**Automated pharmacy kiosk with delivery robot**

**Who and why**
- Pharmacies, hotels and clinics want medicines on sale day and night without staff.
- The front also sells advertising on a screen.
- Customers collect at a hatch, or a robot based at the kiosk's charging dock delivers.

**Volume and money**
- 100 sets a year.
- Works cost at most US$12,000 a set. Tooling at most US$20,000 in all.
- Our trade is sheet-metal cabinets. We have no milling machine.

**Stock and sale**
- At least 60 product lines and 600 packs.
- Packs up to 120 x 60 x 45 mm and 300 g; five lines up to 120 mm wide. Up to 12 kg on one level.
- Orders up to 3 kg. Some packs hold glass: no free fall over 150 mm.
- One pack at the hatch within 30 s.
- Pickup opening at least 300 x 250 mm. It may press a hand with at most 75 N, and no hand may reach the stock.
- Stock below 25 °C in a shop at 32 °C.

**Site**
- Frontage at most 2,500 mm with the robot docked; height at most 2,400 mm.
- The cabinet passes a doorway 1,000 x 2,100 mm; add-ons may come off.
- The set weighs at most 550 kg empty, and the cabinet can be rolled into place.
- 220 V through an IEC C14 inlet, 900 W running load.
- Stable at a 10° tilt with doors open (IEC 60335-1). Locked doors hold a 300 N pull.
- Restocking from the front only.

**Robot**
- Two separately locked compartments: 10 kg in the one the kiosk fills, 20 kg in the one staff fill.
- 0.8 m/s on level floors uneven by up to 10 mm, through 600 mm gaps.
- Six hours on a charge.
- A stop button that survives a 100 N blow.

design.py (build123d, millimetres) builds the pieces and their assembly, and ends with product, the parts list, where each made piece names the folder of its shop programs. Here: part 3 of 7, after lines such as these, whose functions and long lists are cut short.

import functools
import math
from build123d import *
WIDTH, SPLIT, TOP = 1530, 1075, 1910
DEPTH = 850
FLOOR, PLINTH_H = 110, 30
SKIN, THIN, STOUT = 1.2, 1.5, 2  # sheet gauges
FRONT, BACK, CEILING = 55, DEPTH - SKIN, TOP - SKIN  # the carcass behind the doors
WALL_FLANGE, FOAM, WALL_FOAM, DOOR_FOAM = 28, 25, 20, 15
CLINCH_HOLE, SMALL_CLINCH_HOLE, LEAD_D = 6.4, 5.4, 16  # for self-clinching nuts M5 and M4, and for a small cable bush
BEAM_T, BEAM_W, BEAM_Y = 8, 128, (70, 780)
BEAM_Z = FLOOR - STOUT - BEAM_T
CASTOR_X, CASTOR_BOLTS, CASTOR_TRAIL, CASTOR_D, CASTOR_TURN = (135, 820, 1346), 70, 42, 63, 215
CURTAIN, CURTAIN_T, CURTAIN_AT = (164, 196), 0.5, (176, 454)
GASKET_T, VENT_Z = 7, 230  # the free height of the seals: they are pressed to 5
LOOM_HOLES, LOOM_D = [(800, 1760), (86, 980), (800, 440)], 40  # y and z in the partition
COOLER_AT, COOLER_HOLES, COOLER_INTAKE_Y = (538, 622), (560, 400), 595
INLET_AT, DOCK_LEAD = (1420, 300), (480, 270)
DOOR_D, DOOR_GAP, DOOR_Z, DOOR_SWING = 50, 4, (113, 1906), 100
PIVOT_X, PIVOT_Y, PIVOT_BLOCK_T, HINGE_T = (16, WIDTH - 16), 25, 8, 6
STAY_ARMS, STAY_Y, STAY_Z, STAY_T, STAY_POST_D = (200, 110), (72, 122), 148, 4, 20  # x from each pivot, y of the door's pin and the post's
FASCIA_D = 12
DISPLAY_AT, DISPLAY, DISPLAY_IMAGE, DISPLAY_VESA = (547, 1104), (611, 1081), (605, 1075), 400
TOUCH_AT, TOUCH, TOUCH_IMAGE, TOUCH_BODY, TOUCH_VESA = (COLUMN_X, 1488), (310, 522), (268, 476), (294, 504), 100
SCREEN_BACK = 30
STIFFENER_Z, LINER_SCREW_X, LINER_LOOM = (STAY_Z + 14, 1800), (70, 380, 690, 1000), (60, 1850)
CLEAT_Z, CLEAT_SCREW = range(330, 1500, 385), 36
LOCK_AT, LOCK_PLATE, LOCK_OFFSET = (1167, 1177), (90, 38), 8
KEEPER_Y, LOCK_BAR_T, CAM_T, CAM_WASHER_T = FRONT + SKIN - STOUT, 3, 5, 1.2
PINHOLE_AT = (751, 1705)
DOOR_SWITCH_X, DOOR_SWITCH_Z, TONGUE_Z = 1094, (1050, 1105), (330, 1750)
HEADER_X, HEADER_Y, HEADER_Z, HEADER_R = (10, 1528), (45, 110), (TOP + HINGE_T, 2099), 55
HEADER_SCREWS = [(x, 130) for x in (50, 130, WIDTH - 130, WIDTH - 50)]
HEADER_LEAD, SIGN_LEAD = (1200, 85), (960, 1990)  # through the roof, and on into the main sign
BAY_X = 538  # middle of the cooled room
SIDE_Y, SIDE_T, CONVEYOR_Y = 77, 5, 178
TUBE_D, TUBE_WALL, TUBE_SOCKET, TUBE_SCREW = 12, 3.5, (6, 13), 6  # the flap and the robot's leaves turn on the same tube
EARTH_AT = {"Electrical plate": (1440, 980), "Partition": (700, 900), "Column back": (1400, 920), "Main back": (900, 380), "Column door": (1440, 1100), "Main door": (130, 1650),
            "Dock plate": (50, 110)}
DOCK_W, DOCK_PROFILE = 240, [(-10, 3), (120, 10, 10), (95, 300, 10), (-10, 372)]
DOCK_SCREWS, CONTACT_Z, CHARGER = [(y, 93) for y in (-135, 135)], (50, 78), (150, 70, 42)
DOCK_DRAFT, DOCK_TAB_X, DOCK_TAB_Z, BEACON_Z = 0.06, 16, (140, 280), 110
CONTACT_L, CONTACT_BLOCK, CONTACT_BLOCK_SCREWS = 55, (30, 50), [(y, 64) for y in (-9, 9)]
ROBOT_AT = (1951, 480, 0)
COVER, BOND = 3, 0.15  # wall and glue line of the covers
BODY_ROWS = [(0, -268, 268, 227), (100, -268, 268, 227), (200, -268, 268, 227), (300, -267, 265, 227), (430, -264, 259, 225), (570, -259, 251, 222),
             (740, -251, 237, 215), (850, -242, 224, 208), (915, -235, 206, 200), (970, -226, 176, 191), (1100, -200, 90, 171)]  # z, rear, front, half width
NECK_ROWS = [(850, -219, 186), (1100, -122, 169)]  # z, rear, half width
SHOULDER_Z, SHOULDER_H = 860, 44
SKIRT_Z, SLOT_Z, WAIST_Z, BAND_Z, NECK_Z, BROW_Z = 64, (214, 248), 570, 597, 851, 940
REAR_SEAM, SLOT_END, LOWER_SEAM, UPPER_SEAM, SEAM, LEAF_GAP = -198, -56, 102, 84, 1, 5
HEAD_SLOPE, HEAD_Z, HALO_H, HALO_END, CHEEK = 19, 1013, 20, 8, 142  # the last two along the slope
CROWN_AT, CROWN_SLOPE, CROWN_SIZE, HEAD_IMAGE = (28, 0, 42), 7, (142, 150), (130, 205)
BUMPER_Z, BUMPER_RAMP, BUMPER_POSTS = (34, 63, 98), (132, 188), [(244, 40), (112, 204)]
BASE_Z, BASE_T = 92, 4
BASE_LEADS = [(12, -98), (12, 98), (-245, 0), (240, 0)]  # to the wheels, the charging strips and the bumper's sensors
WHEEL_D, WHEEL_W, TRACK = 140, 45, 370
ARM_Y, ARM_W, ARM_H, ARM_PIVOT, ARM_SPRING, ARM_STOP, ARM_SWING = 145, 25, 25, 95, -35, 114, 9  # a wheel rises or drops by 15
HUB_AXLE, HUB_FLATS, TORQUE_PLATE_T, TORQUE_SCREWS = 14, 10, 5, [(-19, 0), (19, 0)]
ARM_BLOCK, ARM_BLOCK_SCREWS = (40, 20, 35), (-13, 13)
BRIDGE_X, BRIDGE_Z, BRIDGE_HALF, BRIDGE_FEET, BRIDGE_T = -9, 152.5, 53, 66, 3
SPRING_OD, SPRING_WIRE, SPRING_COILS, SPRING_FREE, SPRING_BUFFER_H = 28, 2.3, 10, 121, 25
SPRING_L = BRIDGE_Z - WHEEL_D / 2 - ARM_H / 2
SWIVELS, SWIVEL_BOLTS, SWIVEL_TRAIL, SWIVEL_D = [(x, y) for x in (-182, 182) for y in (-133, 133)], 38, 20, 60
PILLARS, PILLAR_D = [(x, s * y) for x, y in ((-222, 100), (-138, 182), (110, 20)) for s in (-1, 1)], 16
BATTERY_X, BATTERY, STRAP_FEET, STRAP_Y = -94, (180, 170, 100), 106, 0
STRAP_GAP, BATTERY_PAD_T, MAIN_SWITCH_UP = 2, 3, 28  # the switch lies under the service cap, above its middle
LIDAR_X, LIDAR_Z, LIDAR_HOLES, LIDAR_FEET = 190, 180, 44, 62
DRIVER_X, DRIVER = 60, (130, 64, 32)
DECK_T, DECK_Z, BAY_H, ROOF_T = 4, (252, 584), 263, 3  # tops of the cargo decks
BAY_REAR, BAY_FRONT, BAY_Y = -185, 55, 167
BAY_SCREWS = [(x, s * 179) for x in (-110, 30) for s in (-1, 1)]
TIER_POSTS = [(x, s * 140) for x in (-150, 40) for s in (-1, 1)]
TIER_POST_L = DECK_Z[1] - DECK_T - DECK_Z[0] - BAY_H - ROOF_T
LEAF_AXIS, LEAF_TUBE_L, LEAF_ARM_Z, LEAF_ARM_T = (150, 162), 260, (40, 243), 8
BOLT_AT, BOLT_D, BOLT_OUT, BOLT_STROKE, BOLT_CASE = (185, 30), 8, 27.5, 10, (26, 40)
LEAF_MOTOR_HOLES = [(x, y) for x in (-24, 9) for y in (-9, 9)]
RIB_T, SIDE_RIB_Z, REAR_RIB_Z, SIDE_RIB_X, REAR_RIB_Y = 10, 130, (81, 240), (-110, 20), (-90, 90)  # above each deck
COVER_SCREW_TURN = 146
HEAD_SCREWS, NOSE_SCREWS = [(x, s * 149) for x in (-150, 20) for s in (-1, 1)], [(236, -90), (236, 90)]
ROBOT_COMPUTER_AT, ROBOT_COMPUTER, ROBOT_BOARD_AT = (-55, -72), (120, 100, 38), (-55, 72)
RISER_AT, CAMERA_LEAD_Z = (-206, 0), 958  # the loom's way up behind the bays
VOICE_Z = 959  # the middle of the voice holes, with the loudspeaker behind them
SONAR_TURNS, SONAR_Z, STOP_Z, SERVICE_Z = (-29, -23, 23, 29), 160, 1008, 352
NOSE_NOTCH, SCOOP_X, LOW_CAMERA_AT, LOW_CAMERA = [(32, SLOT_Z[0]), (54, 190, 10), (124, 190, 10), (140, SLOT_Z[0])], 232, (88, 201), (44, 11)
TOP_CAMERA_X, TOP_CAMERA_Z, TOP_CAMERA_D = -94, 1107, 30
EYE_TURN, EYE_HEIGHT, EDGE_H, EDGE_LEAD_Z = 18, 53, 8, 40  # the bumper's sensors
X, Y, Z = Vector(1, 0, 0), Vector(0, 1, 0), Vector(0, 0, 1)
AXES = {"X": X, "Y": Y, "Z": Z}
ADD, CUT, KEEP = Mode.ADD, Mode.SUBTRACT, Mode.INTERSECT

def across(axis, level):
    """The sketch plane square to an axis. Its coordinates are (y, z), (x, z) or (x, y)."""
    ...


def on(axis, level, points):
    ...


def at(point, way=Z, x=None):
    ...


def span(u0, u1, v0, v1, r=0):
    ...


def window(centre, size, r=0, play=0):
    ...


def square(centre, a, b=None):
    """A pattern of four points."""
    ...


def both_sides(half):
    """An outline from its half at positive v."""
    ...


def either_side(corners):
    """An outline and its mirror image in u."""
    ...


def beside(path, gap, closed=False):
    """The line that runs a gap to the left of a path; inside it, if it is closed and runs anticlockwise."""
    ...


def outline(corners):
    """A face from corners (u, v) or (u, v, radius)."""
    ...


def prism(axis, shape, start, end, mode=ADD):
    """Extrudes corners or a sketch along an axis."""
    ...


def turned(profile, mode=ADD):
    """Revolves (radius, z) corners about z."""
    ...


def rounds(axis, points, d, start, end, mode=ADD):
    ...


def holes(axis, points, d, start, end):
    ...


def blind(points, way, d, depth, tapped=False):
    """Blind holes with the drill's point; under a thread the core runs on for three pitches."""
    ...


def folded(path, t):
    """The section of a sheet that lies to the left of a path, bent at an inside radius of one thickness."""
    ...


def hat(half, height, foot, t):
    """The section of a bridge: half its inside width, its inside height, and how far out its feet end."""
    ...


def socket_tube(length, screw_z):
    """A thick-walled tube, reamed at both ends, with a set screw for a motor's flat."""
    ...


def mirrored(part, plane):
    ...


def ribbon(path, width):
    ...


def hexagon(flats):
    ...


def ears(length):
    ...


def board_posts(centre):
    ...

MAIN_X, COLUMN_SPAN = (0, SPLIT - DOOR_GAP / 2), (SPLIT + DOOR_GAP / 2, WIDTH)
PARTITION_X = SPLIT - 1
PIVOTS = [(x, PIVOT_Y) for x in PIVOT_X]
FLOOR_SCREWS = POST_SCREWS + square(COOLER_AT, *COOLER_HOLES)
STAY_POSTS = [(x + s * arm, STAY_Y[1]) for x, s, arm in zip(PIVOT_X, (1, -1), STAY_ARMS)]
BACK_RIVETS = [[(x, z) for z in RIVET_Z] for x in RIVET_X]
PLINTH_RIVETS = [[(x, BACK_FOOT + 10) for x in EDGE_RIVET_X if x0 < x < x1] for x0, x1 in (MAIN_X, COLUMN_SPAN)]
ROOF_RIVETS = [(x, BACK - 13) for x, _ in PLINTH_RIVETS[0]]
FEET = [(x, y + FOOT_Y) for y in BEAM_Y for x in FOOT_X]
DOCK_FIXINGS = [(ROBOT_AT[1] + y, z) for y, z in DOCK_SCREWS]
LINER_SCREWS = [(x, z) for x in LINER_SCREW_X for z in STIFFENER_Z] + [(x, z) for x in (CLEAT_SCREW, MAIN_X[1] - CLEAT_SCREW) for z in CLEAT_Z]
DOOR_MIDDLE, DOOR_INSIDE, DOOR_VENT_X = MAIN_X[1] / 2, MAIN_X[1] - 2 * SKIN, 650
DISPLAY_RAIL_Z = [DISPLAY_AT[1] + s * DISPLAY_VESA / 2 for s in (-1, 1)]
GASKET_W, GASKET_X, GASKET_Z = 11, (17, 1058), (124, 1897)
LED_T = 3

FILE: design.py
def make_mains_inlet():
    with BuildPart() as part:
        prism("Z", window((0, 0), (31, 51.5), 2), 0, 3)
        prism("Z", window((0, 0), (27.3, 47.3), 2), -26, 0)
        prism("Y", [(-14.3, -SKIN - 0.05), (-13, -9), (13, -9), (14.3, -SKIN - 0.05)], -5, 5)  # snaps
        prism("Z", [(-12, -21), (12, -21), (12, -10), (7, -5), (-7, -5), (-12, -10)], -14, 3, CUT)
        prism("Z", window((0, 14), (19, 12), 1), 3, 6)
    return part.part


# ======================================================================== robot: skin
HEAD_PLANE = Plane(Pos(0, 0, HEAD_Z) * Rot(0, HEAD_SLOPE, 0))  # the cap's rim
CAP_PLANE = HEAD_PLANE.offset(2 * BOND)  # with the glue under and over the light guide
CROWN_PLANE = Plane(Pos(*CROWN_AT) * Rot(0, CROWN_SLOPE, 0))  # the screen's seat, from the cap's rim
TURNS = [k * math.pi / 24 for k in range(48)]


def row_at(rows, z):
    """The sizes at a height, on a smooth curve through the rows."""
    k = max(0, min(len(rows) - 2, sum(r[0] <= z for r in rows) - 1))
    p, a, b, q = rows[max(k - 1, 0)], rows[k], rows[k + 1], rows[min(k + 2, len(rows) - 1)]
    h = b[0] - a[0]
    t = (z - a[0]) / h
    return [(1 + 2 * t) * (1 - t) ** 2 * a[i] + t * (1 - t) ** 2 * h * (b[i] - p[i]) / (b[0] - p[0])
            + t * t * (3 - 2 * t) * b[i] + t * t * (t - 1) * h * (q[i] - a[i]) / (q[0] - a[0]) for i in range(1, len(a))]


def squircle(turn, rear, front, half, z):
    c, s = math.cos(turn), math.sin(turn)
    r = (c ** 4 + s ** 4) ** -0.25
    return Vector((rear + front) / 2 + (front - rear) / 2 * r * c, half * r * s, z)


def body_skin(turn, z):
    return squircle(turn, *row_at(BODY_ROWS, z), z)


def head_skin(turn, z):
    """The body, drawn in to the neck above a shoulder that sweeps up into the cheeks."""
    body, (rear, half) = body_skin(turn, z), row_at(NECK_ROWS, z)
    neck = squircle(turn, rear, row_at(BODY_ROWS, z)[1], half, z)
    sweep_up = max(0, (body.X + 70) / 140) ** 2
    s = min(1, max(0, (z - SHOULDER_Z - 75 * sweep_up) / (SHOULDER_H * (1 + sweep_up))))
    return body + (neck - body) * (s * s * (3 - 2 * s))


def normal(skin, turn, z):
    return (skin(turn + 0.001, z) - skin(turn - 0.001, z)).cross(skin(turn, z + 0.5) - skin(turn, z - 0.5)).normalized()


def under(skin, turn, z, wall):
    """The point at height z that lies a wall's thickness under the skin."""
    above = z
    for _ in range(3):
        above = z + normal(skin, turn, above).Z * wall
    p = skin(turn, above) - normal(skin, turn, above) * wall
    return Vector(p.X, p.Y, z)


def loop(points):
    return Wire([Edge.make_spline(points, periodic=True, parameters=list(range(len(points) + 1)))])


@functools.cache
def plan(z, wall):
    """The body's section as a sketch."""
    return Face(loop([under(body_skin, t, z, wall) - Z * z for t in TURNS]))


@functools.cache
def hull(wall):
    return Solid.make_loft([loop([under(body_skin, t, z, wall) for t in TURNS]) for z in range(30, 1000, 48)])


@functools.cache
def head_hull(wall):
    return Solid.make_loft([loop([under(head_skin, t, z, wall) for t in TURNS]) for z in (*range(836, 916, 4), *range(916, 1085, 8))])


def head_rim(turn, wall):
    """Where the head meets the plane of the cap's rim, seen from that rim."""
    z, slope = HEAD_Z, math.radians(HEAD_SLOPE)
    for _ in range(8):
        p = under(head_skin, turn, z, wall)
        z = HEAD_Z - p.X * math.tan(slope)
    p = HEAD_PLANE.to_local_coords(p)
    return Vector(p.X, p.Y)


@functools.cache
def head_body(wall):
    """The head under its sloping top, which steps down at the rear for the light guide."""
    step = [(-300, -HALO_H - wall), (HALO_END + wall, -HALO_H - wall, 5 + wall), (HALO_END + wall, -wall, 12 - wall), (400, -wall), (400, 200), (-300, 200)]
    body = (head_hull(wall) - HEAD_PLANE * Solid.extrude(across("Y", -300) * outline(step), Y * 600)).solid()
    return body.fillet(6.5 - wall, [e for e in body.faces().filter_by(GeomType.BSPLINE).edges() if min(v.Z for v in e.vertices()) > NECK_Z])


@functools.cache
def cap_rows():
    """The cap rises from the head's rim and rolls over into the screen's seat."""
    rim = [head_rim(t, 0) for t in TURNS]
    seat = [CROWN_PLANE.from_local_coords(squircle(t, -CROWN_SIZE[0], *CROWN_SIZE, 0)) for t in TURNS]
    rows = []
    for angle in range(-15, 91, 15):
        rise = math.sin(math.radians(angle))
        inward = 0.25 * rise + 0.75 * (1 - math.cos(math.radians(max(angle, 0))))
        rows.append([a + (b - a) * inward + Z * (b.Z * (rise - inward) if angle >= 0 else -10 - b.Z * inward) for a, b in zip(rim, seat)])
    return rows


@functools.cache
def cap_body(wall):
    rows, sections = cap_rows(), []
    for i, row in enumerate(rows[:-1]):
        outward = [(row[(k + 1) % len(row)] - row[k - 1]).cross(rows[i + 1][k] - rows[i - 1][k] if i else Z).normalized() for k in range(len(row))]
        sections.append(loop([p - n * wall for p, n in zip(row, outward)]))
    return Solid.make_loft([*sections, loop([p - CROWN_PLANE.z_dir * wall for p in rows[-1]])])


@functools.cache
def flank(wall):
    """The body's left side with the groove of the lidar's slot, drafted and rounded for forming."""
    slot = Solid.make_loft([(across("Y", y) * outline(span(SLOT_END - more, 300, SLOT_Z[0] - more, SLOT_Z[1] + more, 12 + more))).outer_wire()
                            for y, more in ((180, wall - 3), (240, wall + 1))], ruled=True)
    with BuildPart() as part:
        prism("Y", span(REAR_SEAM - 30, LOWER_SEAM + 30, SKIRT_Z - 30, WAIST_Z + 30), 185, 300)
        add(hull(wall), mode=KEEP)
        add(slot, mode=CUT)
        fillet([e for e in part.edges() if all(v.Y > 215 and SLOT_Z[0] - 5 < v.Z < SLOT_Z[1] + 5 for v in e.vertices())], 5 - wall)
    return part.part


def on_skin(skin, degrees, z):
    """A place on the skin, with its z pointing out."""
    out = normal(skin, math.radians(degrees), z)
    return at(skin(math.radians(degrees), z), out, Z.cross(out))


def pierce(places, d):
    add([place * Solid.make_cylinder(d / 2, 14, Plane.XY.offset(-9)) for place in places], mode=CUT)


def cover(side_view, y0, y1):
    """Cuts a cover from the body's skin."""
    prism("Y", side_view, y0, y1)
    add(hull(0), mode=KEEP)
    add(hull(COVER), mode=CUT)


COVER_SCREW_Z = (DECK_Z[0] + REAR_RIB_Z[0], WAIST_Z - 12)
COVER_SCREWS = [on_skin(body_skin, s * COVER_SCREW_TURN, z) for z in COVER_SCREW_Z for s in (-1, 1)]
SONARS = [on_skin(body_skin, turn, SONAR_Z) for turn in SONAR_TURNS]
SERVICE_PORT, STOP_BUTTON = on_skin(body_skin, 180, SERVICE_Z), on_skin(head_skin, 180, STOP_Z)
MAIN_SWITCH, TOP_CAMERA = on_skin(body_skin, 180, SERVICE_Z + MAIN_SWITCH_UP), CAP_PLANE.location.inverse() * Pos(TOP_CAMERA_X, 0, TOP_CAMERA_Z)
BUMPER_EYES = [on_skin(body_skin, turn, EYE_HEIGHT) * Pos(0, 0, 4) for turn in (EYE_TURN, 180 + EYE_TURN, -EYE_TURN, 180 - EYE_TURN)]
CHARGING_LEAD, CAMERA_LEAD = on_skin(body_skin, 180, CONTACT_Z[1]), HEAD_PLANE.location.inverse() * at((184, 0, CAMERA_LEAD_Z), X)
CAP_WINDOW, HEAD_LEADS = window(CROWN_AT, (150, 226), 6), [HEAD_PLANE.location * Pos(60, y, 0) for y in (-45, 0)]  # for screen and camera
VOICE_HOLES, VOICE_D = [on_skin(head_skin, 180 + 2.8 * k, z) for k in range(-11, 12) for z in range(VOICE_Z - 16, VOICE_Z + 17, 8)], 2.5


# ======================================================================== robot: covers
@functools.cache
def make_left_lower_cover():
    with BuildPart() as part:
        prism("Y", span(REAR_SEAM, LOWER_SEAM, SKIRT_Z, WAIST_Z), 197, 300)
        add(flank(0), mode=KEEP)
        add(flank(COVER), mode=CUT)
    return part.part


def make_right_lower_cover():
    return mirrored(make_left_lower_cover(), Plane.XZ)


@functools.cache
def make_left_upper_cover():
    with BuildPart() as part:
        cover(span(REAR_SEAM, UPPER_SEAM, WAIST_Z + SEAM, NECK_Z), 0, 300)
    return part.part


def make_right_upper_cover():
    return mirrored(make_left_upper_cover(), Plane.XZ)


def make_lower_rear_cover():
    with BuildPart() as part:
        cover(span(-300, REAR_SEAM - SEAM, SKIRT_Z, WAIST_Z), -300, 300)
        pierce([*COVER_SCREWS, CHARGING_LEAD], 4.5)
        pierce([SERVICE_PORT], 25)
        pierce([MAIN_SWITCH], 16.25)
    return part.part


def make_upper_rear_cover():
    with BuildPart() as part:
        cover(span(-300, REAR_SEAM - SEAM, WAIST_Z + SEAM, NECK_Z), -300, 300)
    return part.part


def make_nose_cover():
    with BuildPart() as part:
        cover(span(LOWER_SEAM + SEAM, 300, SKIRT_Z, SLOT_Z[0]), -300, 300)
        for notch in either_side(NOSE_NOTCH):
            prism("X", notch, SCOOP_X, 300, CUT)
        pierce(SONARS, 14)
    return part.part


def make_camera_scoop():
    """It lines the nose cover's two notches, and holds the cameras that look out of them."""
    top, rear, walls = SLOT_Z[0] - COVER - BOND, SCOOP_X - COVER, beside(NOSE_NOTCH, -COVER)
    with BuildPart() as part:
        prism("X", span(-60, 60, top - 12, top), rear, SCOOP_X + 6)
        for wall, notch in zip(either_side(walls), either_side(NOSE_NOTCH)):
            prism("X", wall, rear, 300)
            prism("X", notch, SCOOP_X, 300, CUT)
        prism("Z", plan(top, COVER + BOND), top - 40, top, KEEP)
        for opening in either_side(window(LOW_CAMERA_AT, LOW_CAMERA, 5 + BOND, BOND)):
            prism("X", opening, rear, SCOOP_X, CUT)
    return part.part


def make_low_camera():
    with BuildPart() as part:
        prism("X", window((0, 0), LOW_CAMERA, 5), -COVER, 0)
        prism("X", window((0, 0), LOW_CAMERA, 2, 2.5), -COVER - 10, -COVER)
    return part.part


def make_waist_band():
    with BuildPart() as part:
        cover(span(UPPER_SEAM + SEAM, 300, WAIST_Z + SEAM, BAND_Z), -300, 300)
    return part.part


@functools.cache
def make_left_lower_leaf():
    with BuildPart() as part:
        cover(span(LOWER_SEAM + LEAF_GAP, 300, DECK_Z[0] + 2, WAIST_Z - SEAM), 2, 300)
    return part.part


def make_right_lower_leaf():
    return mirrored(make_left_lower_leaf(), Plane.XZ)


def cheek_line(z):
    """The x of the upper leaf's edge where it leans forward beside the cheek."""
    slope = math.radians(HEAD_SLOPE)
    return (CHEEK + LEAF_GAP) / math.cos(slope) + (z - HEAD_Z) * math.tan(slope)


@functools.cache
def make_left_upper_leaf():
    with BuildPart() as part:
        cover(span(UPPER_SEAM + LEAF_GAP, 300, BAND_Z + 2, BROW_Z), 2, 300)
        prism("Y", [(cheek_line(700), 700), (cheek_line(1000), 1000), (0, 1000)], 0, 300, CUT)
    return part.part


def make_right_upper_leaf():
    return mirrored(make_left_upper_leaf(), Plane.XZ)


def make_head_cover():
    with BuildPart() as part:
        add(head_body(0))
        split(bisect_by=Plane.XY.offset(NECK_Z + SEAM))
        add(head_body(COVER), mode=CUT)
        split(bisect_by=Plane(HEAD_PLANE.from_local_coords((CHEEK, 0, 0)), z_dir=-HEAD_PLANE.x_dir))
        pierce(HEAD_LEADS, 25)
        pierce([STOP_BUTTON], 16.25)
        pierce(VOICE_HOLES, VOICE_D)
    return part.part


def make_head_cap():
    with BuildPart() as part:
        add(cap_body(0))
        split(bisect_by=Plane.XY)
        add(cap_body(COVER), mode=CUT)
        prism("Z", CAP_WINDOW, 0, 100, CUT)
        pierce([CAMERA_LEAD], 5)
        add(TOP_CAMERA * Solid.make_cylinder(TOP_CAMERA_D / 2, 30, Plane.XY.offset(-25)), mode=CUT)
    return part.part


def make_light_guide():
    with BuildPart() as part:
        for wall, mode in ((0, ADD), (14, CUT)):
            prism("Z", Face(loop([head_rim(t, wall) for t in TURNS])), -HALO_H, 0, mode)
        prism("Z", span(HALO_END - 5, 300, -300, 300), -HALO_H, 0, CUT)
    return part.part


@functools.cache
def make_left_brow():
    """The wedge between the cap and an upper leaf; the sensor pod hides the joint of the two."""
    with BuildPart() as part:
        extrude(HEAD_PLANE.offset(BOND) * outline(span(CHEEK + SEAM, 300, 0.1, 300)), amount=-60)
        split(bisect_by=Plane.XY.offset(BROW_Z + 2))
        add(head_hull(0), mode=KEEP)
    return part.part


def make_right_brow():
    return mirrored(make_left_brow(), Plane.XZ)


def make_sensor_pod():
    with BuildPart() as part:
        prism("Z", span(160, 222, -78, 78, 28), BROW_Z + 2, BROW_Z + 46)
        fillet(part.edges().group_by(Axis.Z)[-1], 24)
        add(CAP_PLANE * cap_body(-0.2), mode=CUT)
        prism("Z", plan(BROW_Z + 2, -BOND), BROW_Z, BROW_Z + 14, CUT)
        prism("X", window((0, BROW_Z + 14), (80, 14), play=0.2), 208, 222, CUT)
        holes("X", [(0, CAMERA_LEAD_Z)], 5, 160, 208)
    return part.part


def make_depth_camera():
    with BuildPart() as part:
        prism("X", window((0, 0), (80, 14)), 0, 13)
        rounds("X", [(y, 0) for y in (-28, 0, 28)], 9, 13, 14)
    return part.part


def make_top_camera():
    """It looks up at the ceiling."""
    r = TOP_CAMERA_D / 2 - 0.1
    with BuildPart() as part:
        turned([(0, -22), (r, -22), (r, 0, 1.5), (0, 0)])
    return part.part


def make_robot_screen():
    with BuildPart() as part:
        prism("Z", window((0, 0), (256, 274), 70), 0, 1.5)
        prism("Z", window((0, 0), (142, 220), 4), -10, 0)
    return part.part


def make_image(size):
    """The glass over a display's lit area."""
    with BuildPart() as part:
        Box(*size, 1, align=(Align.CENTER, Align.CENTER, Align.MIN))
    return part.part

def make_service_cap():
    """It covers the main switch. Two tongues with barbs of 30 degrees click it into the rear cover, and a finger lifts it at the notch."""
    with BuildPart() as part:
        turned([(12, -3.1), (12.3, -3.1), (13, -4.3), (12.3, -8), (12, -8)])
        prism("Y", span(-5, 5, -20, 0), -15, 15, KEEP)
        turned([(10.3, BOND), (10.3, -24), (11.8, -24), (12.3, -23), (12.3, BOND)])
        prism("Y", ribbon([(-5.5, -16), (-5.5, -1.5), (5.5, -1.5), (5.5, -16)], 1), -15, 15, CUT)
        prism("Z", window((0, 0), (84, 96), 26), BOND, BOND + 3.2)
        holes("Z", [(0, MAIN_SWITCH_UP)], 21, BOND, BOND + 2)
        prism("Z", window((0, 48), (20, 14), 4), BOND, BOND + 2, CUT)
        prism("Z", window((0, 48), (16, 6), 2), BOND, BOND + 3.2, CUT)
    return part.part


def make_stop_button():
    with BuildPart() as part:
        turned([(0, -30), (8, -30), (8, 0), (12, 0), (12, 3), (17, 3), (17, 12, 5), (0, 12)])
    return part.part


def make_robot_speaker():
    """Its rim is bonded inside the head; the cone looks toward -z."""
    with BuildPart() as part:
        turned([(0, 7), (8, 7), (20, 0), (25, 0), (25, 3), (14, 11), (14, 18), (0, 18)])
    return part.part


def make_ring_nut(d, flats, t=4):
    with BuildPart() as part:
        prism("Z", hexagon(flats), 0, t)
        Hole(d / 2)
    return part.part


def make_panel_eye():
    """A sensor or lamp for a hole of 14."""
    with BuildPart() as part:
        turned([(0, -16), (6.9, -16), (6.9, 0.3), (8.5, 0.3), (8, 1.5), (0, 1.5)])
    return part.part


def corner_light_room(play):
    return span(BUMPER_RAMP[1] - 10 - play, 300, 150 - play, 300)


@functools.cache
def make_left_bumper():
    """A quarter of the bumper: front left, or turned about, rear right."""
    low, side, high = BUMPER_Z
    with BuildPart() as part:
        prism("Z", plan(50, -4), low, high)
        prism("Z", plan(50, -0.5), side, high, CUT)
        prism("Z", plan(50, 2), low + 4, high, CUT)
        prism("Z", plan(50, 14), low, high, CUT)
        prism("Y", [(0.2, low), (300, low), (300, high), (BUMPER_RAMP[1], high), (BUMPER_RAMP[0], side - 1), (0.2, side - 1)], 0.2, 300, KEEP)
        prism("Z", corner_light_room(0.2), high - 12, high, CUT)
        rounds("Z", BUMPER_POSTS, 32, low, low + 4)
        rounds("Z", BUMPER_POSTS, 14, low, BASE_Z)
        with Locations(*[at((*p, BASE_Z - 6), -Z) for p in BUMPER_POSTS]):
            CounterSinkHole(2.25, 4.5, 6, 90)
        holes("Z", BUMPER_POSTS, 9.4, low, BASE_Z - 6)
        holes("X", [(0, z) for z in CONTACT_Z], 4, 250, 300)  # the charging strips' leads
        holes("X", [(0, EDGE_LEAD_Z)], 3, 250, 300)
        pierce(BUMPER_EYES[:1], 14.2)
    return part.part


def make_right_bumper():
    return mirrored(make_left_bumper(), Plane.XZ)


def make_corner_light():
    with BuildPart() as part:
        prism("Z", plan(50, -4), -6, 6)
        prism("Z", plan(50, -0.5), -6, 6, CUT)
        prism("Z", corner_light_room(0), -6, 6, KEEP)
    return part.part


def make_contact_edge():
    """A hollow rubber strip along the foot of the bumper; a touch opens the wheel driver's stop circuit"""
    with BuildPart() as part:
        prism("Z", plan(50, -10), 0, EDGE_H)
        prism("Z", plan(50, -4.05), 0, EDGE_H, CUT)
        prism("Z", span(BUMPER_RAMP[1], 300, -300, 300), 0, EDGE_H, KEEP)
    return part.part


def make_charging_strip():
    with BuildPart() as part:
        with BuildSketch():
            SlotOverall(70, 14)
        extrude(amount=THIN)
    return part.part


def rib(z, corners):
    """A flat rib whose edge follows the inside of a cover at height z."""
    prism("Z", corners, -RIB_T / 2, RIB_T / 2)
    prism("Z", plan(z + RIB_T / 2, COVER + 0.05), -RIB_T / 2, RIB_T / 2, KEEP)


def side_rib(tier):
    with BuildPart() as part:
        rib(DECK_Z[tier] + SIDE_RIB_Z, span(-150, 50, BAY_Y, 300))
        blind([(x, BAY_Y, 0) for x in SIDE_RIB_X], Y, 3.3, 13)
    return part.part


def make_lower_side_rib():
    return side_rib(0)


def make_upper_side_rib():
    return side_rib(1)


def rear_rib(z):
    with BuildPart() as part:
        rib(z, both_sides([(-300, 190), (BAY_REAR - 20, 190), (BAY_REAR, 150), (BAY_REAR, 22), (RISER_AT[0] - 16, 22, 6)]))
        blind([(BAY_REAR, y, 0) for y in REAR_RIB_Y], -X, 3.3, 13)
        for screw in map(Plane, COVER_SCREWS):
            if abs(screw.origin.Z - z) < 1:
                blind([screw.origin - Z * z], -screw.z_dir, 3.3, 16)
    return part.part


def make_low_rear_rib():
    return rear_rib(COVER_SCREW_Z[0])


def make_waist_rear_rib():
    return rear_rib(COVER_SCREW_Z[1])


def make_upper_rear_rib():
    return rear_rib(DECK_Z[1] + REAR_RIB_Z[0])


def make_head_rib():
    with BuildPart() as part:
        rib(DECK_Z[1] + BAY_H + ROOF_T + RIB_T / 2, both_sides([(-300, 300), (50, 300), (50, 140), (-165, 140, 10), (-222, 40, 10)]))
        holes("Z", HEAD_SCREWS, 3.3, -RIB_T, RIB_T)
        holes("Z", BAY_SCREWS, 10, -RIB_T, RIB_T)
    return part.part


def make_nose_rib():
    with BuildPart() as part:
        rib(BASE_Z + BASE_T + RIB_T / 2, both_sides([(300, 150), (224, 150), (224, 62), (256, 54, 4)]))
        holes("Z", NOSE_SCREWS, 3.3, -RIB_T, RIB_T)
    return part.part


def make_slot_floor():
    with BuildPart() as part:
        prism("Z", both_sides([(300, 300), (LOWER_SEAM + 2, 300), (LOWER_SEAM + 2, 195, 4), (SLOT_END, 195), (SLOT_END, 32), (LIDAR_X + 32, 32, 30)]), -COVER, 0)
        prism("Z", plan(SLOT_Z[0], COVER + 0.05), -COVER, 0, KEEP)
        for side in (-1, 1):
            prism("Z", window((80, side * 150), (56, 70), 5), -COVER, 0, CUT)
            prism("Z", span(SCOOP_X, 300, side * NOSE_NOTCH[0][0], side * NOSE_NOTCH[-1][0], 1), -COVER, 0, CUT)
    return part.part


CROSS_PIN_L, CROSS_PIN_DEPTH = 24, 26


def leaf_arm(tier, level):
    """It is pinned to the tube; the upper one reaches on to the bolt."""
    x, y = LEAF_AXIS
    inner = [(BOLT_AT[0] - 13, BOLT_AT[1] - 14, 10), (300, BOLT_AT[1] - 14)] if level else [(205, 70), (300, 70)]
    with BuildPart() as part:
        prism("Z", [(x - 14, y - 14, 4), (x + 16, y - 14, 10), *inner, (300, 240), (x - 14, 240)], -LEAF_ARM_T / 2, LEAF_ARM_T / 2)
        prism("Z", plan(DECK_Z[tier] + LEAF_ARM_Z[level] + LEAF_ARM_T / 2, COVER + 0.05), -LEAF_ARM_T, LEAF_ARM_T, KEEP)
        holes("Z", [LEAF_AXIS], TUBE_D + 0.1, -LEAF_ARM_T, LEAF_ARM_T)
        blind([(x - 14, y, 0)], X, 4, CROSS_PIN_DEPTH)
        if level:
            holes("Z", [BOLT_AT], BOLT_D + 2, -LEAF_ARM_T, LEAF_ARM_T)
    return part.part


def make_leaf_arm_a():
    return leaf_arm(0, 0)


def make_leaf_arm_b():
    return leaf_arm(0, 1)


def make_leaf_arm_c():
    return leaf_arm(1, 0)


def make_leaf_arm_d():
    return leaf_arm(1, 1)


def make_leaf_tube():
    with BuildPart() as part:
        add(socket_tube(LEAF_TUBE_L, LEAF_TUBE_L - TUBE_SCREW))
        holes("Y", [(0, z - 1) for z in LEAF_ARM_Z], 4, -TUBE_D, TUBE_D)
    return part.part


def make_bolt_case():
    """A solenoid that seats on z = 0; its spring throws the bolt toward -z."""
    side, height = BOLT_CASE
    with BuildPart() as part:
        prism("Z", window((0, 0), (side + 26, 16), 3), 0, 2)
        prism("Z", window((0, 0), (side, side), 2), 0, height)
        holes("Z", ears(side), 4.5, 0, 2)
        holes("Z", [(0, 0)], BOLT_D + 0.05, 0, 24 + BOLT_STROKE)
    return part.part


def make_leaf_bolt():
    r = BOLT_D / 2
    with BuildPart() as part:
        turned([(0, -BOLT_OUT), (r - 1, -BOLT_OUT), (r, 2 - BOLT_OUT), (r, 24), (0, 24)])
    return part.part


@functools.cache
def make_leaf_motor():
    with BuildPart() as part:
        prism("Z", [(-31, -16, 2), (15, -16, 10), (15, 16, 10), (-31, 16, 2)], -22, 0)
        rounds("X", [(0, -13)], 24.4, -62, -31)
        holes("Z", LEAF_MOTOR_HOLES, 3, -6, 0)
        holes("Z", [(0, 0)], 6.05, -15, 0)
    return part.part


# ======================================================================== robot: chassis and cargo bays
LEAF_AXES = [(LEAF_AXIS[0], s * LEAF_AXIS[1]) for s in (1, -1)]
ARM_BLOCK_Y = ARM_Y - ARM_W / 2 - 2.5 - ARM_BLOCK[1] / 2
BLOCK_SCREWS = [(ARM_PIVOT + x, s * ARM_BLOCK_Y) for s in (1, -1) for x in ARM_BLOCK_SCREWS]
BRIDGE_SCREWS = square((BRIDGE_X, 0), 2 * BRIDGE_FEET, 2 * ARM_Y)
BOLTS = [(BOLT_AT[0], s * BOLT_AT[1]) for s in (1, -1)]
BOLT_SCREWS = [(x, y + u) for x, y in BOLTS for u, _ in ears(BOLT_CASE[0])]
BASE_SCREWS = [*((BATTERY_X + k * STRAP_FEET, STRAP_Y) for k in (-1, 1)), *((LIDAR_X, k * LIDAR_FEET) for k in (-1, 1)), *((DRIVER_X, y) for y, _ in ears(DRIVER[0]))]
BUMPER_SCREWS = [p for x, y in BUMPER_POSTS for p in square((0, 0), 2 * x, 2 * y)]
SWIVEL_SCREWS = [p for centre in SWIVELS for p in square(centre, SWIVEL_BOLTS)]
LEAF_MOTOR_SCREWS = [(x + v, y + math.copysign(1, y) * u) for x, y in LEAF_AXES for u, v in LEAF_MOTOR_HOLES]
COMPUTER_SCREWS = [(ROBOT_COMPUTER_AT[0] + x, ROBOT_COMPUTER_AT[1]) for x, _ in ears(ROBOT_COMPUTER[0])]


def make_base_plate():
    with BuildPart() as part:
        prism("Z", plan(BASE_Z, COVER + 2), 0, BASE_T)
        for side in (-1, 1):
            prism("Z", window((0, side * 208), (WHEEL_D + 12, 100), 6), 0, BASE_T, CUT)
            prism("Z", window((BRIDGE_X, side * ARM_Y), (2 * BRIDGE_HALF, 64), 6), 0, BASE_T, CUT)
        holes("Z", PILLARS + BLOCK_SCREWS, 6.6, 0, BASE_T)
        holes("Z", SWIVEL_SCREWS, 5, 0, BASE_T)
        holes("Z", BASE_SCREWS + BRIDGE_SCREWS + BUMPER_SCREWS, 4, 0, BASE_T)
        holes("Z", NOSE_SCREWS, 4.5, 0, BASE_T)
        holes("Z", BASE_LEADS, LEAD_D, 0, BASE_T)
    return part.part


ARM_BORES, LEAD_IN = ((0, HUB_AXLE), (ARM_PIVOT, 13)), 0.5
AXLE_SEAT = ARM_Y - ARM_W / 2 - TRACK / 2  # the arm's inner face, from the wheel's middle
AXLE_END = AXLE_SEAT - TORQUE_PLATE_T - 9


def make_wheel_arm():
    """Origin on the wheel's axle. A screw's head in front of the pivot meets the base plate and ends the wheel's drop."""
    with BuildPart() as part:
        prism("X", window((0, 0), (ARM_W, ARM_H)), ARM_SPRING - 16, ARM_STOP + 9)
        for x, d in ARM_BORES:
            for s in (-1, 1):
                with Locations(at((x, s * ARM_W / 2, 0), Y * s)):
                    CounterSinkHole(d / 2, d / 2 + LEAD_IN, ARM_W, 90)
        holes("Y", TORQUE_SCREWS, 5, -ARM_W, ARM_W)
        blind([(ARM_SPRING, 0, ARM_H / 2)], -Z, 5, 10, tapped=True)
        blind([(ARM_STOP, 0, ARM_H / 2)], -Z, 6, 14, tapped=True)
    return part.part


def make_torque_plate():
    """It takes the motor's torque from the axle's two flats."""
    with BuildPart() as part:
        with BuildSketch() as flats:
            Circle(HUB_AXLE / 2 + 0.1)
            Rectangle(2 * HUB_AXLE, HUB_FLATS + 0.1, mode=KEEP)
        prism("Z", window((0, 0), (54, ARM_H - 1), 3), 0, TORQUE_PLATE_T)
        prism("Z", flats.sketch, 0, TORQUE_PLATE_T, CUT)
        holes("Z", TORQUE_SCREWS, 5.3, 0, TORQUE_PLATE_T)
    return part.part


def make_arm_block():
    """Origin on its top, under the base plate."""
    with BuildPart() as part:
        Box(*ARM_BLOCK, align=(Align.CENTER, Align.CENTER, Align.MAX))
        holes("Y", [(0, WHEEL_D / 2 - BASE_Z)], 8, -ARM_W, ARM_W)
        blind([(x, 0, 0) for x in ARM_BLOCK_SCREWS], -Z, 6, 14, tapped=True)
    return part.part


def make_wheel_spring():
    """The room that the fitted coil takes"""
    with BuildPart() as part:
        turned(span(SPRING_OD / 2 - SPRING_WIRE, SPRING_OD / 2, 0, SPRING_L))
    return part.part


def make_spring_bridge():
    """A rubber buffer under it and one on the arm centre the spring's ends, and meet at the end of the wheel's rise."""
    height = BRIDGE_Z - BASE_Z - BASE_T
    with BuildPart() as part:
        prism("Y", hat(BRIDGE_HALF, height, BRIDGE_FEET + 8, BRIDGE_T), -SPRING_OD / 2, SPRING_OD / 2)
        holes("Z", [(s * BRIDGE_FEET, 0) for s in (-1, 1)], 4.5, 0, BRIDGE_T)
        holes("Z", [(ARM_SPRING - BRIDGE_X, 0)], 5, height, height + BRIDGE_T)
    return part.part


def make_hub_stator():
    """The axle, with two flats on its threaded end, and the wound core; the wheel's middle is z = 0."""
    r, shoulder = HUB_AXLE / 2 - 0.01, AXLE_SEAT + ARM_W
    with BuildPart() as part:
        turned([(0, AXLE_END), (r - 0.8, AXLE_END), (r, AXLE_END + 0.8), (r, shoulder), (9, shoulder), (9, -12), (44, -12), (44, 12), (9, 12), (9, 17), (0, 17)])
        for s in (-1, 1):
            prism("Z", span(s * HUB_FLATS / 2, s * 8, -8, 8), AXLE_END, AXLE_SEAT + 2, CUT)
    return part.part


def make_hub_rotor():
    with BuildPart() as part:
        turned([(9.04, -21), (54, -21), (54, 21), (0, 21), (0, 17.1), (9.04, 17.1), (9.04, 14), (45, 14), (45, -14), (9.04, -14)])
    return part.part


def make_hub_tyre():
    with BuildPart() as part:
        turned([(54, -WHEEL_W / 2), (WHEEL_D / 2, -WHEEL_W / 2, 10), (WHEEL_D / 2, WHEEL_W / 2, 10), (54, WHEEL_W / 2)])
    return part.part


def make_castor_plate(bolts, hole, t):
    """The top plate of a swivel castor with its king pin; its top lies on z = 0."""
    with BuildPart() as part:
        prism("Z", window((0, 0), (bolts + 2.2 * hole,) * 2, hole), -t, 0)
        rounds("Z", [(0, 0)], 20, -t - 10, -t)
        holes("Z", square((0, 0), bolts), hole, -t, 0)
    return part.part


def make_swivel_fork():
    axle = (SWIVEL_TRAIL, SWIVEL_D / 2 - BASE_Z)
    with BuildPart() as part:
        rounds("Z", [(0, 0)], 42, -20, -3.05)
        prism("Y", [(-14, -18), (axle[0] - 8, axle[1] - 9, 6), (axle[0] + 10, axle[1] - 9, 6), (15, -18)], -14, 14)
        prism("Y", span(-30, 50, -90, -24), -11.2, 11.2, CUT)
        holes("Z", [(0, 0)], 20.1, -13.1, 0)
        rounds("Y", [axle], 8, -14, 14)
    return part.part


def make_castor_wheel(d, width):
    with BuildPart() as part:
        turned([(4.04, -width / 2), (d / 2, -width / 2, 5), (d / 2, width / 2, 5), (4.04, width / 2)])
    return part.part


def pillar(length):
    with BuildPart() as part:
        rounds("Z", [(0, 0)], PILLAR_D, 0, length)
        blind([(0, 0, 0)], Z, 6, 15, tapped=True)
        blind([(0, 0, length)], -Z, 6, 15, tapped=True)
    return part.part


def make_base_pillar():
    return pillar(DECK_Z[0] - DECK_T - BASE_Z - BASE_T)


def make_tier_pillar():
    return pillar(TIER_POST_L)


def make_battery():
    with BuildPart() as part:
        prism("Y", span(-BATTERY[0] / 2, BATTERY[0] / 2, 0, BATTERY[2], 5), -BATTERY[1] / 2, BATTERY[1] / 2)
        prism("Z", window((-50, 40), (30, 20), 2), BATTERY[2], BATTERY[2] + 10)  # keyed socket
    return part.part


def make_battery_strap():
    with BuildPart() as part:
        prism("Y", hat(BATTERY[0] / 2 + 0.5, BATTERY[2] + STRAP_GAP, STRAP_FEET + 8, STOUT), -15, 15)
        holes("Z", [(s * STRAP_FEET, 0) for s in (-1, 1)], 4.5, 0, STOUT)
    return part.part


def make_battery_pad():
    """The strap squeezes it by a third."""
    with BuildPart() as part:
        prism("Z", window((0, 0), (BATTERY[0] - 14, 30)), -BATTERY_PAD_T, 0)
    return part.part


def make_main_switch():
    with BuildPart() as part:
        turned([(0, -30), (8, -30), (8, 0), (9, 0), (8.5, 1.5), (0, 1.5)])
    return part.part


def make_lidar_bracket():
    height = LIDAR_Z - BASE_Z - BASE_T - STOUT
    with BuildPart() as part:
        prism("X", hat(46, height, LIDAR_FEET + 8, STOUT), -30, 30)
        holes("Z", [(0, s * LIDAR_FEET) for s in (-1, 1)], 4.5, 0, STOUT)
        holes("Z", square((0, 0), LIDAR_HOLES), 3.4, height, height + STOUT)
    return part.part


def make_lidar():
    with BuildPart() as part:
        prism("Z", window((0, 0), (60, 60), 6), 0, 29)
        turned([(0, 29), (28, 29), (25, 62, 4), (0, 62)])
        holes("Z", square((0, 0), LIDAR_HOLES), 3, 0, 7)
    return part.part


def deck_holes():
    holes("Z", BAY_SCREWS, 4, -DECK_T, 0)
    holes("Z", LEAF_AXES, 8, -DECK_T, 0)
    holes("Z", [RISER_AT], 30, -DECK_T, 0)


def make_lower_deck():
    with BuildPart() as part:
        prism("Z", plan(DECK_Z[0], COVER + 1), -DECK_T, 0)
        for side in (-1, 1):
            prism("Z", window((20, side * 245), (176, 100), 4), -DECK_T, 0, CUT)
        deck_holes()
        holes("Z", PILLARS, 6.6, -DECK_T, 0)
    return part.part


def make_upper_deck():
    with BuildPart() as part:
        prism("Z", plan(DECK_Z[1], COVER + 0.05), -DECK_T, 0)
        deck_holes()
        holes("Z", TIER_POSTS, 6.6, -DECK_T, 0)
    return part.part


def make_bay_liner():
    inside, lip = BAY_Y - STOUT, BAY_Y + 19
    with BuildPart() as part:
        prism("Z", folded([(BAY_FRONT, BAY_Y), (BAY_REAR, BAY_Y), (BAY_REAR, -BAY_Y), (BAY_FRONT, -BAY_Y)], STOUT), 2 * STOUT, BAY_H - 2 * STOUT)
        prism("X", folded([(lip, BAY_H), (inside, BAY_H), (inside, 0), (lip, 0)], STOUT), -130, 50)
        prism("X", folded([(-lip, 0), (-inside, 0), (-inside, BAY_H), (-lip, BAY_H)], STOUT), -130, 50)
        holes("Z", BAY_SCREWS, 4.5, 0, STOUT)
        holes("Z", BAY_SCREWS, 3.3, BAY_H - STOUT, BAY_H)
        holes("Y", [(x, SIDE_RIB_Z) for x in SIDE_RIB_X], 4.5, -BAY_Y, BAY_Y)
        holes("X", [(y, REAR_RIB_Z[0]) for y in REAR_RIB_Y], 4.5, BAY_REAR, BAY_REAR + STOUT)
    return part.part


def roof_plate():
    x, y = LEAF_AXIS
    prism("Z", both_sides([(205, 90, 20), (x + 14, y + 14, 8), (x - 14, y + 14, 8), (x - 14, 92, 10), (58, 92, 10), (58, 187, 4), (-135, 187, 10), (BAY_REAR, BAY_Y, 4)]), 0, ROOF_T)
    holes("Z", BAY_SCREWS, 4.5, 0, ROOF_T)
    holes("Z", LEAF_AXES, 9, 0, ROOF_T)
    holes("Z", LEAF_MOTOR_SCREWS, 3.4, 0, ROOF_T)
    holes("Z", BOLTS, BOLT_D + 0.4, 0, ROOF_T)
    holes("Z", BOLT_SCREWS, 4, 0, ROOF_T)


def make_lower_roof():
    """A flange at its rear carries the rib at the waist."""
    rib_z = COVER_SCREW_Z[1] - DECK_Z[0] - BAY_H
    with BuildPart() as part:
        roof_plate()
        prism("Z", span(BAY_REAR - 1, BAY_REAR + 9, -114, 114), 0, ROOF_T, CUT)
        prism("Y", folded([(BAY_REAR, rib_z + 10), (BAY_REAR, 0), (BAY_REAR + 20, 0)], ROOF_T), -110, 110)
        holes("X", [(y, rib_z) for y in REAR_RIB_Y], 4.5, BAY_REAR, BAY_REAR + ROOF_T)
        holes("Z", TIER_POSTS, 6.6, 0, ROOF_T)
    return part.part


def make_upper_roof():
    with BuildPart() as part:
        roof_plate()
        holes("Z", HEAD_SCREWS, 4.5, 0, ROOF_T)
        holes("Z", COMPUTER_SCREWS, SMALL_CLINCH_HOLE, 0, ROOF_T)
        holes("Z", board_posts(ROBOT_BOARD_AT), 4.2, 0, ROOF_T)
    return part.part


# ======================================================================== dock
STRIP_X = BODY_ROWS[0][1] - 4
CONTACT_BLOCK_X = ROBOT_AT[0] + STRIP_X - THIN - CONTACT_L - WIDTH


def dock_half(x):
    return DOCK_W / 2 - DOCK_DRAFT * (x + 20)


def on_dock_sides(points):
    return [at((x, s * dock_half(x), z), Vector(DOCK_DRAFT, s)) for s in (-1, 1) for x, z in points]


def on_dock_face(k, z):
    """A place in the middle of the face that follows a corner of the dock's profile."""
    a, b = (Vector(p[0], 0, p[1]) for p in DOCK_PROFILE[k:k + 2])
    return at(a + (b - a) * ((z - a.Z) / (b.Z - a.Z)), Y.cross(b - a))


SHELL_SCREWS = on_dock_sides([(DOCK_TAB_X, z) for z in DOCK_TAB_Z])
DOCK_VENTS = on_dock_sides([(x, z) for x in (16, 30, 44) for z in (30, 44, 302, 316)])
DOCK_BEACON, DOCK_LAMP = on_dock_face(1, BEACON_Z), on_dock_face(2, 318)


def dock_body(wall):
    side_view = Solid.extrude(across("Y", -DOCK_W) * outline(beside(DOCK_PROFILE, wall, True)), Y * 2 * DOCK_W)
    top_view = Solid.extrude(outline(both_sides([(x, dock_half(x) - wall) for x in (130, -20)])), Z * 400)
    body = (side_view & top_view).solid()
    return body.fillet(7 - wall, [e for e in body.edges() if abs(e.center().Y) > DOCK_W / 4 and e.center().X > 0])


def make_dock_shell():
    with BuildPart() as part:
        add(dock_body(0))
        split(bisect_by=Plane.YZ.offset(STOUT + BOND))
        add(dock_body(COVER), mode=CUT)
        holes("X", [(0, z) for z in CONTACT_Z], 13, 90, 130)
        pierce(SHELL_SCREWS, 4.5)
        pierce(DOCK_VENTS, 8)
        pierce([DOCK_BEACON, DOCK_LAMP], 14)
    return part.part


def make_dock_plate():
    with BuildPart() as part:
        prism("Y", folded([(0, 366), (0, 0), (195, 0)], STOUT), -DOCK_W / 2 - 2, DOCK_W / 2 + 2)
        prism("X", window((0, DOCK_SCREWS[0][1]), (292, 24), 6), 0, STOUT)
        tips, roots = (dock_half(x) - COVER - 0.05 for x in (DOCK_TAB_X + 10, 0))
        z0, z1 = DOCK_TAB_Z[0] - 12, DOCK_TAB_Z[1] + 12
        for relief in either_side(span(DOCK_W / 2 - 11, DOCK_W, z0 - 2.5, z1 + 2.5)):
            prism("X", relief, 0, STOUT, CUT)
        prism("Z", folded([(DOCK_TAB_X + 10, tips), (0, roots), (0, -roots), (DOCK_TAB_X + 10, -tips)], STOUT), z0, z1)  # tabs for the shell's screws
        pierce(SHELL_SCREWS, 3.4)
        holes("X", CONTACT_BLOCK_SCREWS, 4.5, 0, STOUT)
        holes("X", DOCK_SCREWS, 5.5, 0, STOUT)
        holes("X", [(y, 180) for y, _ in ears(CHARGER[0])] + [EARTH_AT["Dock plate"]], 4, 0, STOUT)
        holes("X", [(0, DOCK_LEAD[1])], LEAD_D + 4, 0, STOUT)
    return part.part


def make_contact_block():
    """It insulates the contacts and leads the robot's push into the plate."""
    with BuildPart() as part:
        prism("X", window((0, sum(CONTACT_Z) / 2), CONTACT_BLOCK), STOUT, CONTACT_BLOCK_X)
        blind([(CONTACT_BLOCK_X, 0, z) for z in CONTACT_Z], -X, 6, 15, tapped=True)
        blind(on("X", STOUT, CONTACT_BLOCK_SCREWS), X, 3.3, 13)
    return part.part


def make_dock_contact():
    """A sprung plunger, as the docked robot holds it pressed in; its tip lies on z = 0."""
    with BuildPart() as part:
        turned([(0, 0), (4, 0, 1), (4, 18), (6, 18), (6, CONTACT_L), (3, CONTACT_L), (3, CONTACT_L + 14), (0, CONTACT_L + 14)])
    return part.part


# ======================================================================== where each copy stands, and on which body
PLACES, BODIES, CLINCHED = {}, {"cabinet": []}, {}
HOME = Location()


def place(name, body, *spots, within=HOME):
    for spot in spots or [HOME]:
        PLACES.setdefault(name, []).append(within * spot)
        BODIES.setdefault(body, []).append(f"{name}-{len(PLACES[name])}")


def clinch(host, spots, name="Clinch nut", body="cabinet", within=HOME):
    """Self-clinching nuts in a copy of sheet metal."""
    place(name, body, *spots, within=within)
    CLINCHED.setdefault(host, []).extend(BODIES[body][-len(spots):])


def facing(axis, level, points, sign=1, x=None):
    """Places on a face, with their z along the axis or against it."""
    return [at(p, AXES[axis] * sign, x) for p in on(axis, level, points)]


def copies(name, piece):
    return [spot * piece for spot in PLACES[name]]


# ---- carcass
for name in ("Main plinth", "Column plinth", "Left wall", "Partition", "Right wall", "Roof", "Pickup bin", "Reject slide", "Header front", "Header rim", "Sign box", "Main sign face"):
    place(name, "cabinet")
for name in ("Main beam", "Column beam"):
    place(name, "cabinet", *[Pos(0, y, BEAM_Z) for y in BEAM_Y])
for name in ("Main back", "Column back", "Electrical plate"):
    place(name, "cabinet", Pos(0, BACK, 0))
place("Threshold", "cabinet", Pos(WALL_FLANGE + 1, FRONT, FLOOR))
place("Hinge plate", "cabinet", *[Pos(*p, TOP + HINGE_T / 2) * Rot(0, 180 * k, 0) for k, p in enumerate(PIVOTS)])
place("Lock keeper", "cabinet", Pos(PARTITION_X, KEEPER_Y, 0))
place("Lock bar", "cabinet", Pos(0, KEEPER_Y + STOUT, LOCK_AT[1]))
place("Curtain", "cabinet", Pos(PARTITION_X, *CURTAIN_AT))
place("Condenser gasket", "cabinet", Pos(BAY_X, BACK, VENT_Z))
place("Back rivet", "cabinet", *facing("Y", DEPTH, sum(BACK_RIVETS, [])), *facing("Z", TOP, ROOF_RIVETS))
place("Plinth rivet", "cabinet", *facing("Y", DEPTH, sum(PLINTH_RIVETS, [])))
place("Left foam", "cabinet", Pos(SKIN, 0, 0))
place("Partition foam", "cabinet", Pos(PARTITION_X - SKIN - WALL_FOAM, 0, 0))
place("Floor foam", "cabinet", Pos(BAY_X, 0, FLOOR))
place("Back foam", "cabinet", Pos(BAY_X, BACK, 412))
place("Roof foam", "cabinet", Pos(BAY_X, FRONT, CEILING))
place("Grommet", "cabinet", *facing("X", PARTITION_X, LOOM_HOLES, -1))
place("Small grommet", "cabinet", *facing("X", WIDTH - SKIN, [DOCK_LEAD]), *facing("Z", CEILING, [HEADER_LEAD]),
      *facing("Z", HEADER_Z[0], [HEADER_LEAD]), *facing("Y", HEADER_Y[0] - SKIN, [SIGN_LEAD]))
clinch("Main plinth-1", facing("Z", FLOOR - STOUT, FLOOR_SCREWS, -1))
clinch("Column plinth-1", facing("X", WIDTH - STOUT, DOCK_FIXINGS, -1))
place("Cooling cassette", "cabinet", Pos(*COOLER_AT, FLOOR))
place("Cooler screw", "cabinet", *facing("Z", FLOOR + 3, square(COOLER_AT, *COOLER_HOLES)))
place("Reject bin", "cabinet", Pos(SPLIT + 152, CONVEYOR_Y, FLOOR))
place("Levelling foot", "cabinet", *facing("Z", 0, FEET))
place("Foot nut", "cabinet", *facing("Z", BEAM_Z, FEET, -1))
CASTORS = [(x, y) for y in BEAM_Y for x in CASTOR_X]
for n, p in enumerate(CASTORS, 1):
    swivel = Pos(*p, BEAM_Z) * Rot(0, 0, CASTOR_TURN)
    place("Castor plate", "cabinet", Pos(*p, BEAM_Z))
    place("Castor bolt", "cabinet", *facing("Z", BEAM_Z - 5, square(p, CASTOR_BOLTS), -1))
    place("Castor body", f"castor {n}", swivel)
    place("Castor jack", f"castor {n}", swivel * Pos(-22, 0, 0))
    place("Castor wheel", f"castor wheel {n}", swivel * at((CASTOR_TRAIL, 0, CASTOR_D / 2 - BEAM_Z), Y))

# ---- signs
place("Header back", "cabinet", Pos(0, HEADER_Y[1], 0))
place("Sign back", "cabinet", Pos(0, HEADER_Y[0], 0))
place("Small sign face", "cabinet", Pos(0, HEADER_Y[0], 0))
place("Sign lamp", "cabinet", *facing("Y", HEADER_Y[0] - SKIN, [(380, 2048), (770, 2048)], -1, X), at((1274, HEADER_Y[1], 2000), -Y, X))
place("Header screw", "cabinet", *facing("Z", HEADER_Z[0] + SKIN, HEADER_SCREWS))

# ---- doors
for name, p, post in zip(("Main", "Column"), PIVOTS, STAY_POSTS):
    door, pin = f"{name.lower()} door", Pos(post[0], STAY_Y[0], STAY_Z)
    place("Pivot block", door, *[Pos(*p, z) for z in (DOOR_Z[0] + SKIN, DOOR_Z[1] - SKIN - PIVOT_BLOCK_T)])
    place("Pivot bush", "cabinet", Pos(*p, FLOOR), at((*p, TOP), -Z))
    place("Lower pivot", door, at((*p, DOOR_Z[0] + SKIN), -Z))
    place("Upper pivot", door, Pos(*p, DOOR_Z[1] - SKIN))
    place("Stay lug", door, Pos(post[0], 0, STAY_Z))
    place("Stay pin", door, pin)
    place(f"{name} stay", f"{name.lower()} stay", pin)
    place("Stay post", "cabinet", Pos(*post, FLOOR))
    place("Stay pin", "cabinet", Pos(*post, STAY_Z))
    place("Stay post screw", "cabinet", at((*post, BEAM_Z), -Z))
place("Stay channel", "column door", Pos(STAY_POSTS[1][0], 0, DOOR_Z[0] + SKIN))
for name in ("Main door", "Main fascia", "Main line lamp"):
    place(name, "main door")
place("Main light line", "main door", Pos(0, -LED_T, 0))
place("Display rail", "main door", *[Pos(DOOR_MIDDLE, SCREEN_BACK, z) for z in DISPLAY_RAIL_Z])
place("Door stiffener", "main door", *[Pos(0, 0, z) for z in STIFFENER_Z])
place("Door liner", "main door", Pos(0, DOOR_D, 0))
place("Liner screw", "main door", *facing("Y", DOOR_D, LINER_SCREWS))
place("Liner cleat", "main door", *[Pos(x, DOOR_D - SKIN, z) * Rot(0, turn, 0) for x, turn in ((SKIN, 0), (MAIN_X[1] - SKIN, 180)) for z in CLEAT_Z])
place("Grommet", "main door", *facing("Y", DOOR_D, [LINER_LOOM], -1))
place("Door tongue", "main door", Pos(MAIN_X[1], DOOR_D + STOUT, DOOR_SWITCH_Z[0]))
place("Door tongue", "column door", Pos(COLUMN_SPAN[0] + SKIN, DOOR_D - 1, DOOR_SWITCH_Z[1]))
place("Door tongue", "main door", *[Pos(MAIN_X[1], DOOR_D + STOUT, z) for z in TONGUE_Z])
DOOR_FOAMS = ["Lower door foam", "Middle door foam", "Upper door foam"]
for name in DOOR_FOAMS:
    place(name, "main door", Pos(0, DOOR_D - SKIN, 0))
place("Upright gasket", "main door", *[Pos(x + s * GASKET_W / 2, DOOR_D, GASKET_Z[0]) for x, s in zip(GASKET_X, (1, -1))])
place("Level gasket", "main door", *[at((GASKET_X[0] + GASKET_W, DOOR_D, z + s * GASKET_W / 2), X, -Z) for z, s in zip(GASKET_Z, (1, -1))])

place("Pinhole camera", "main door", *facing("Y", -FASCIA_D, [PINHOLE_AT], -1))
for name, body, p, vesa in (("Display", "main door", DISPLAY_AT, DISPLAY_VESA), ("Touchscreen", "column door", TOUCH_AT, TOUCH_VESA)):
    place(name, body, *facing("Y", SCREEN_BACK, [p], -1, X))
    place(f"{name} image", body, *facing("Y", -FASCIA_D - 1, [p], -1, X))
    place(f"{name} screw", body, *facing("Y", SCREEN_BACK + STOUT, square(p, vesa)))
for name in ("Column door", "Column fascia", "Column line lamp"):
    place(name, "column door")
place("Column light line", "column door", Pos(0, -LED_T, 0))
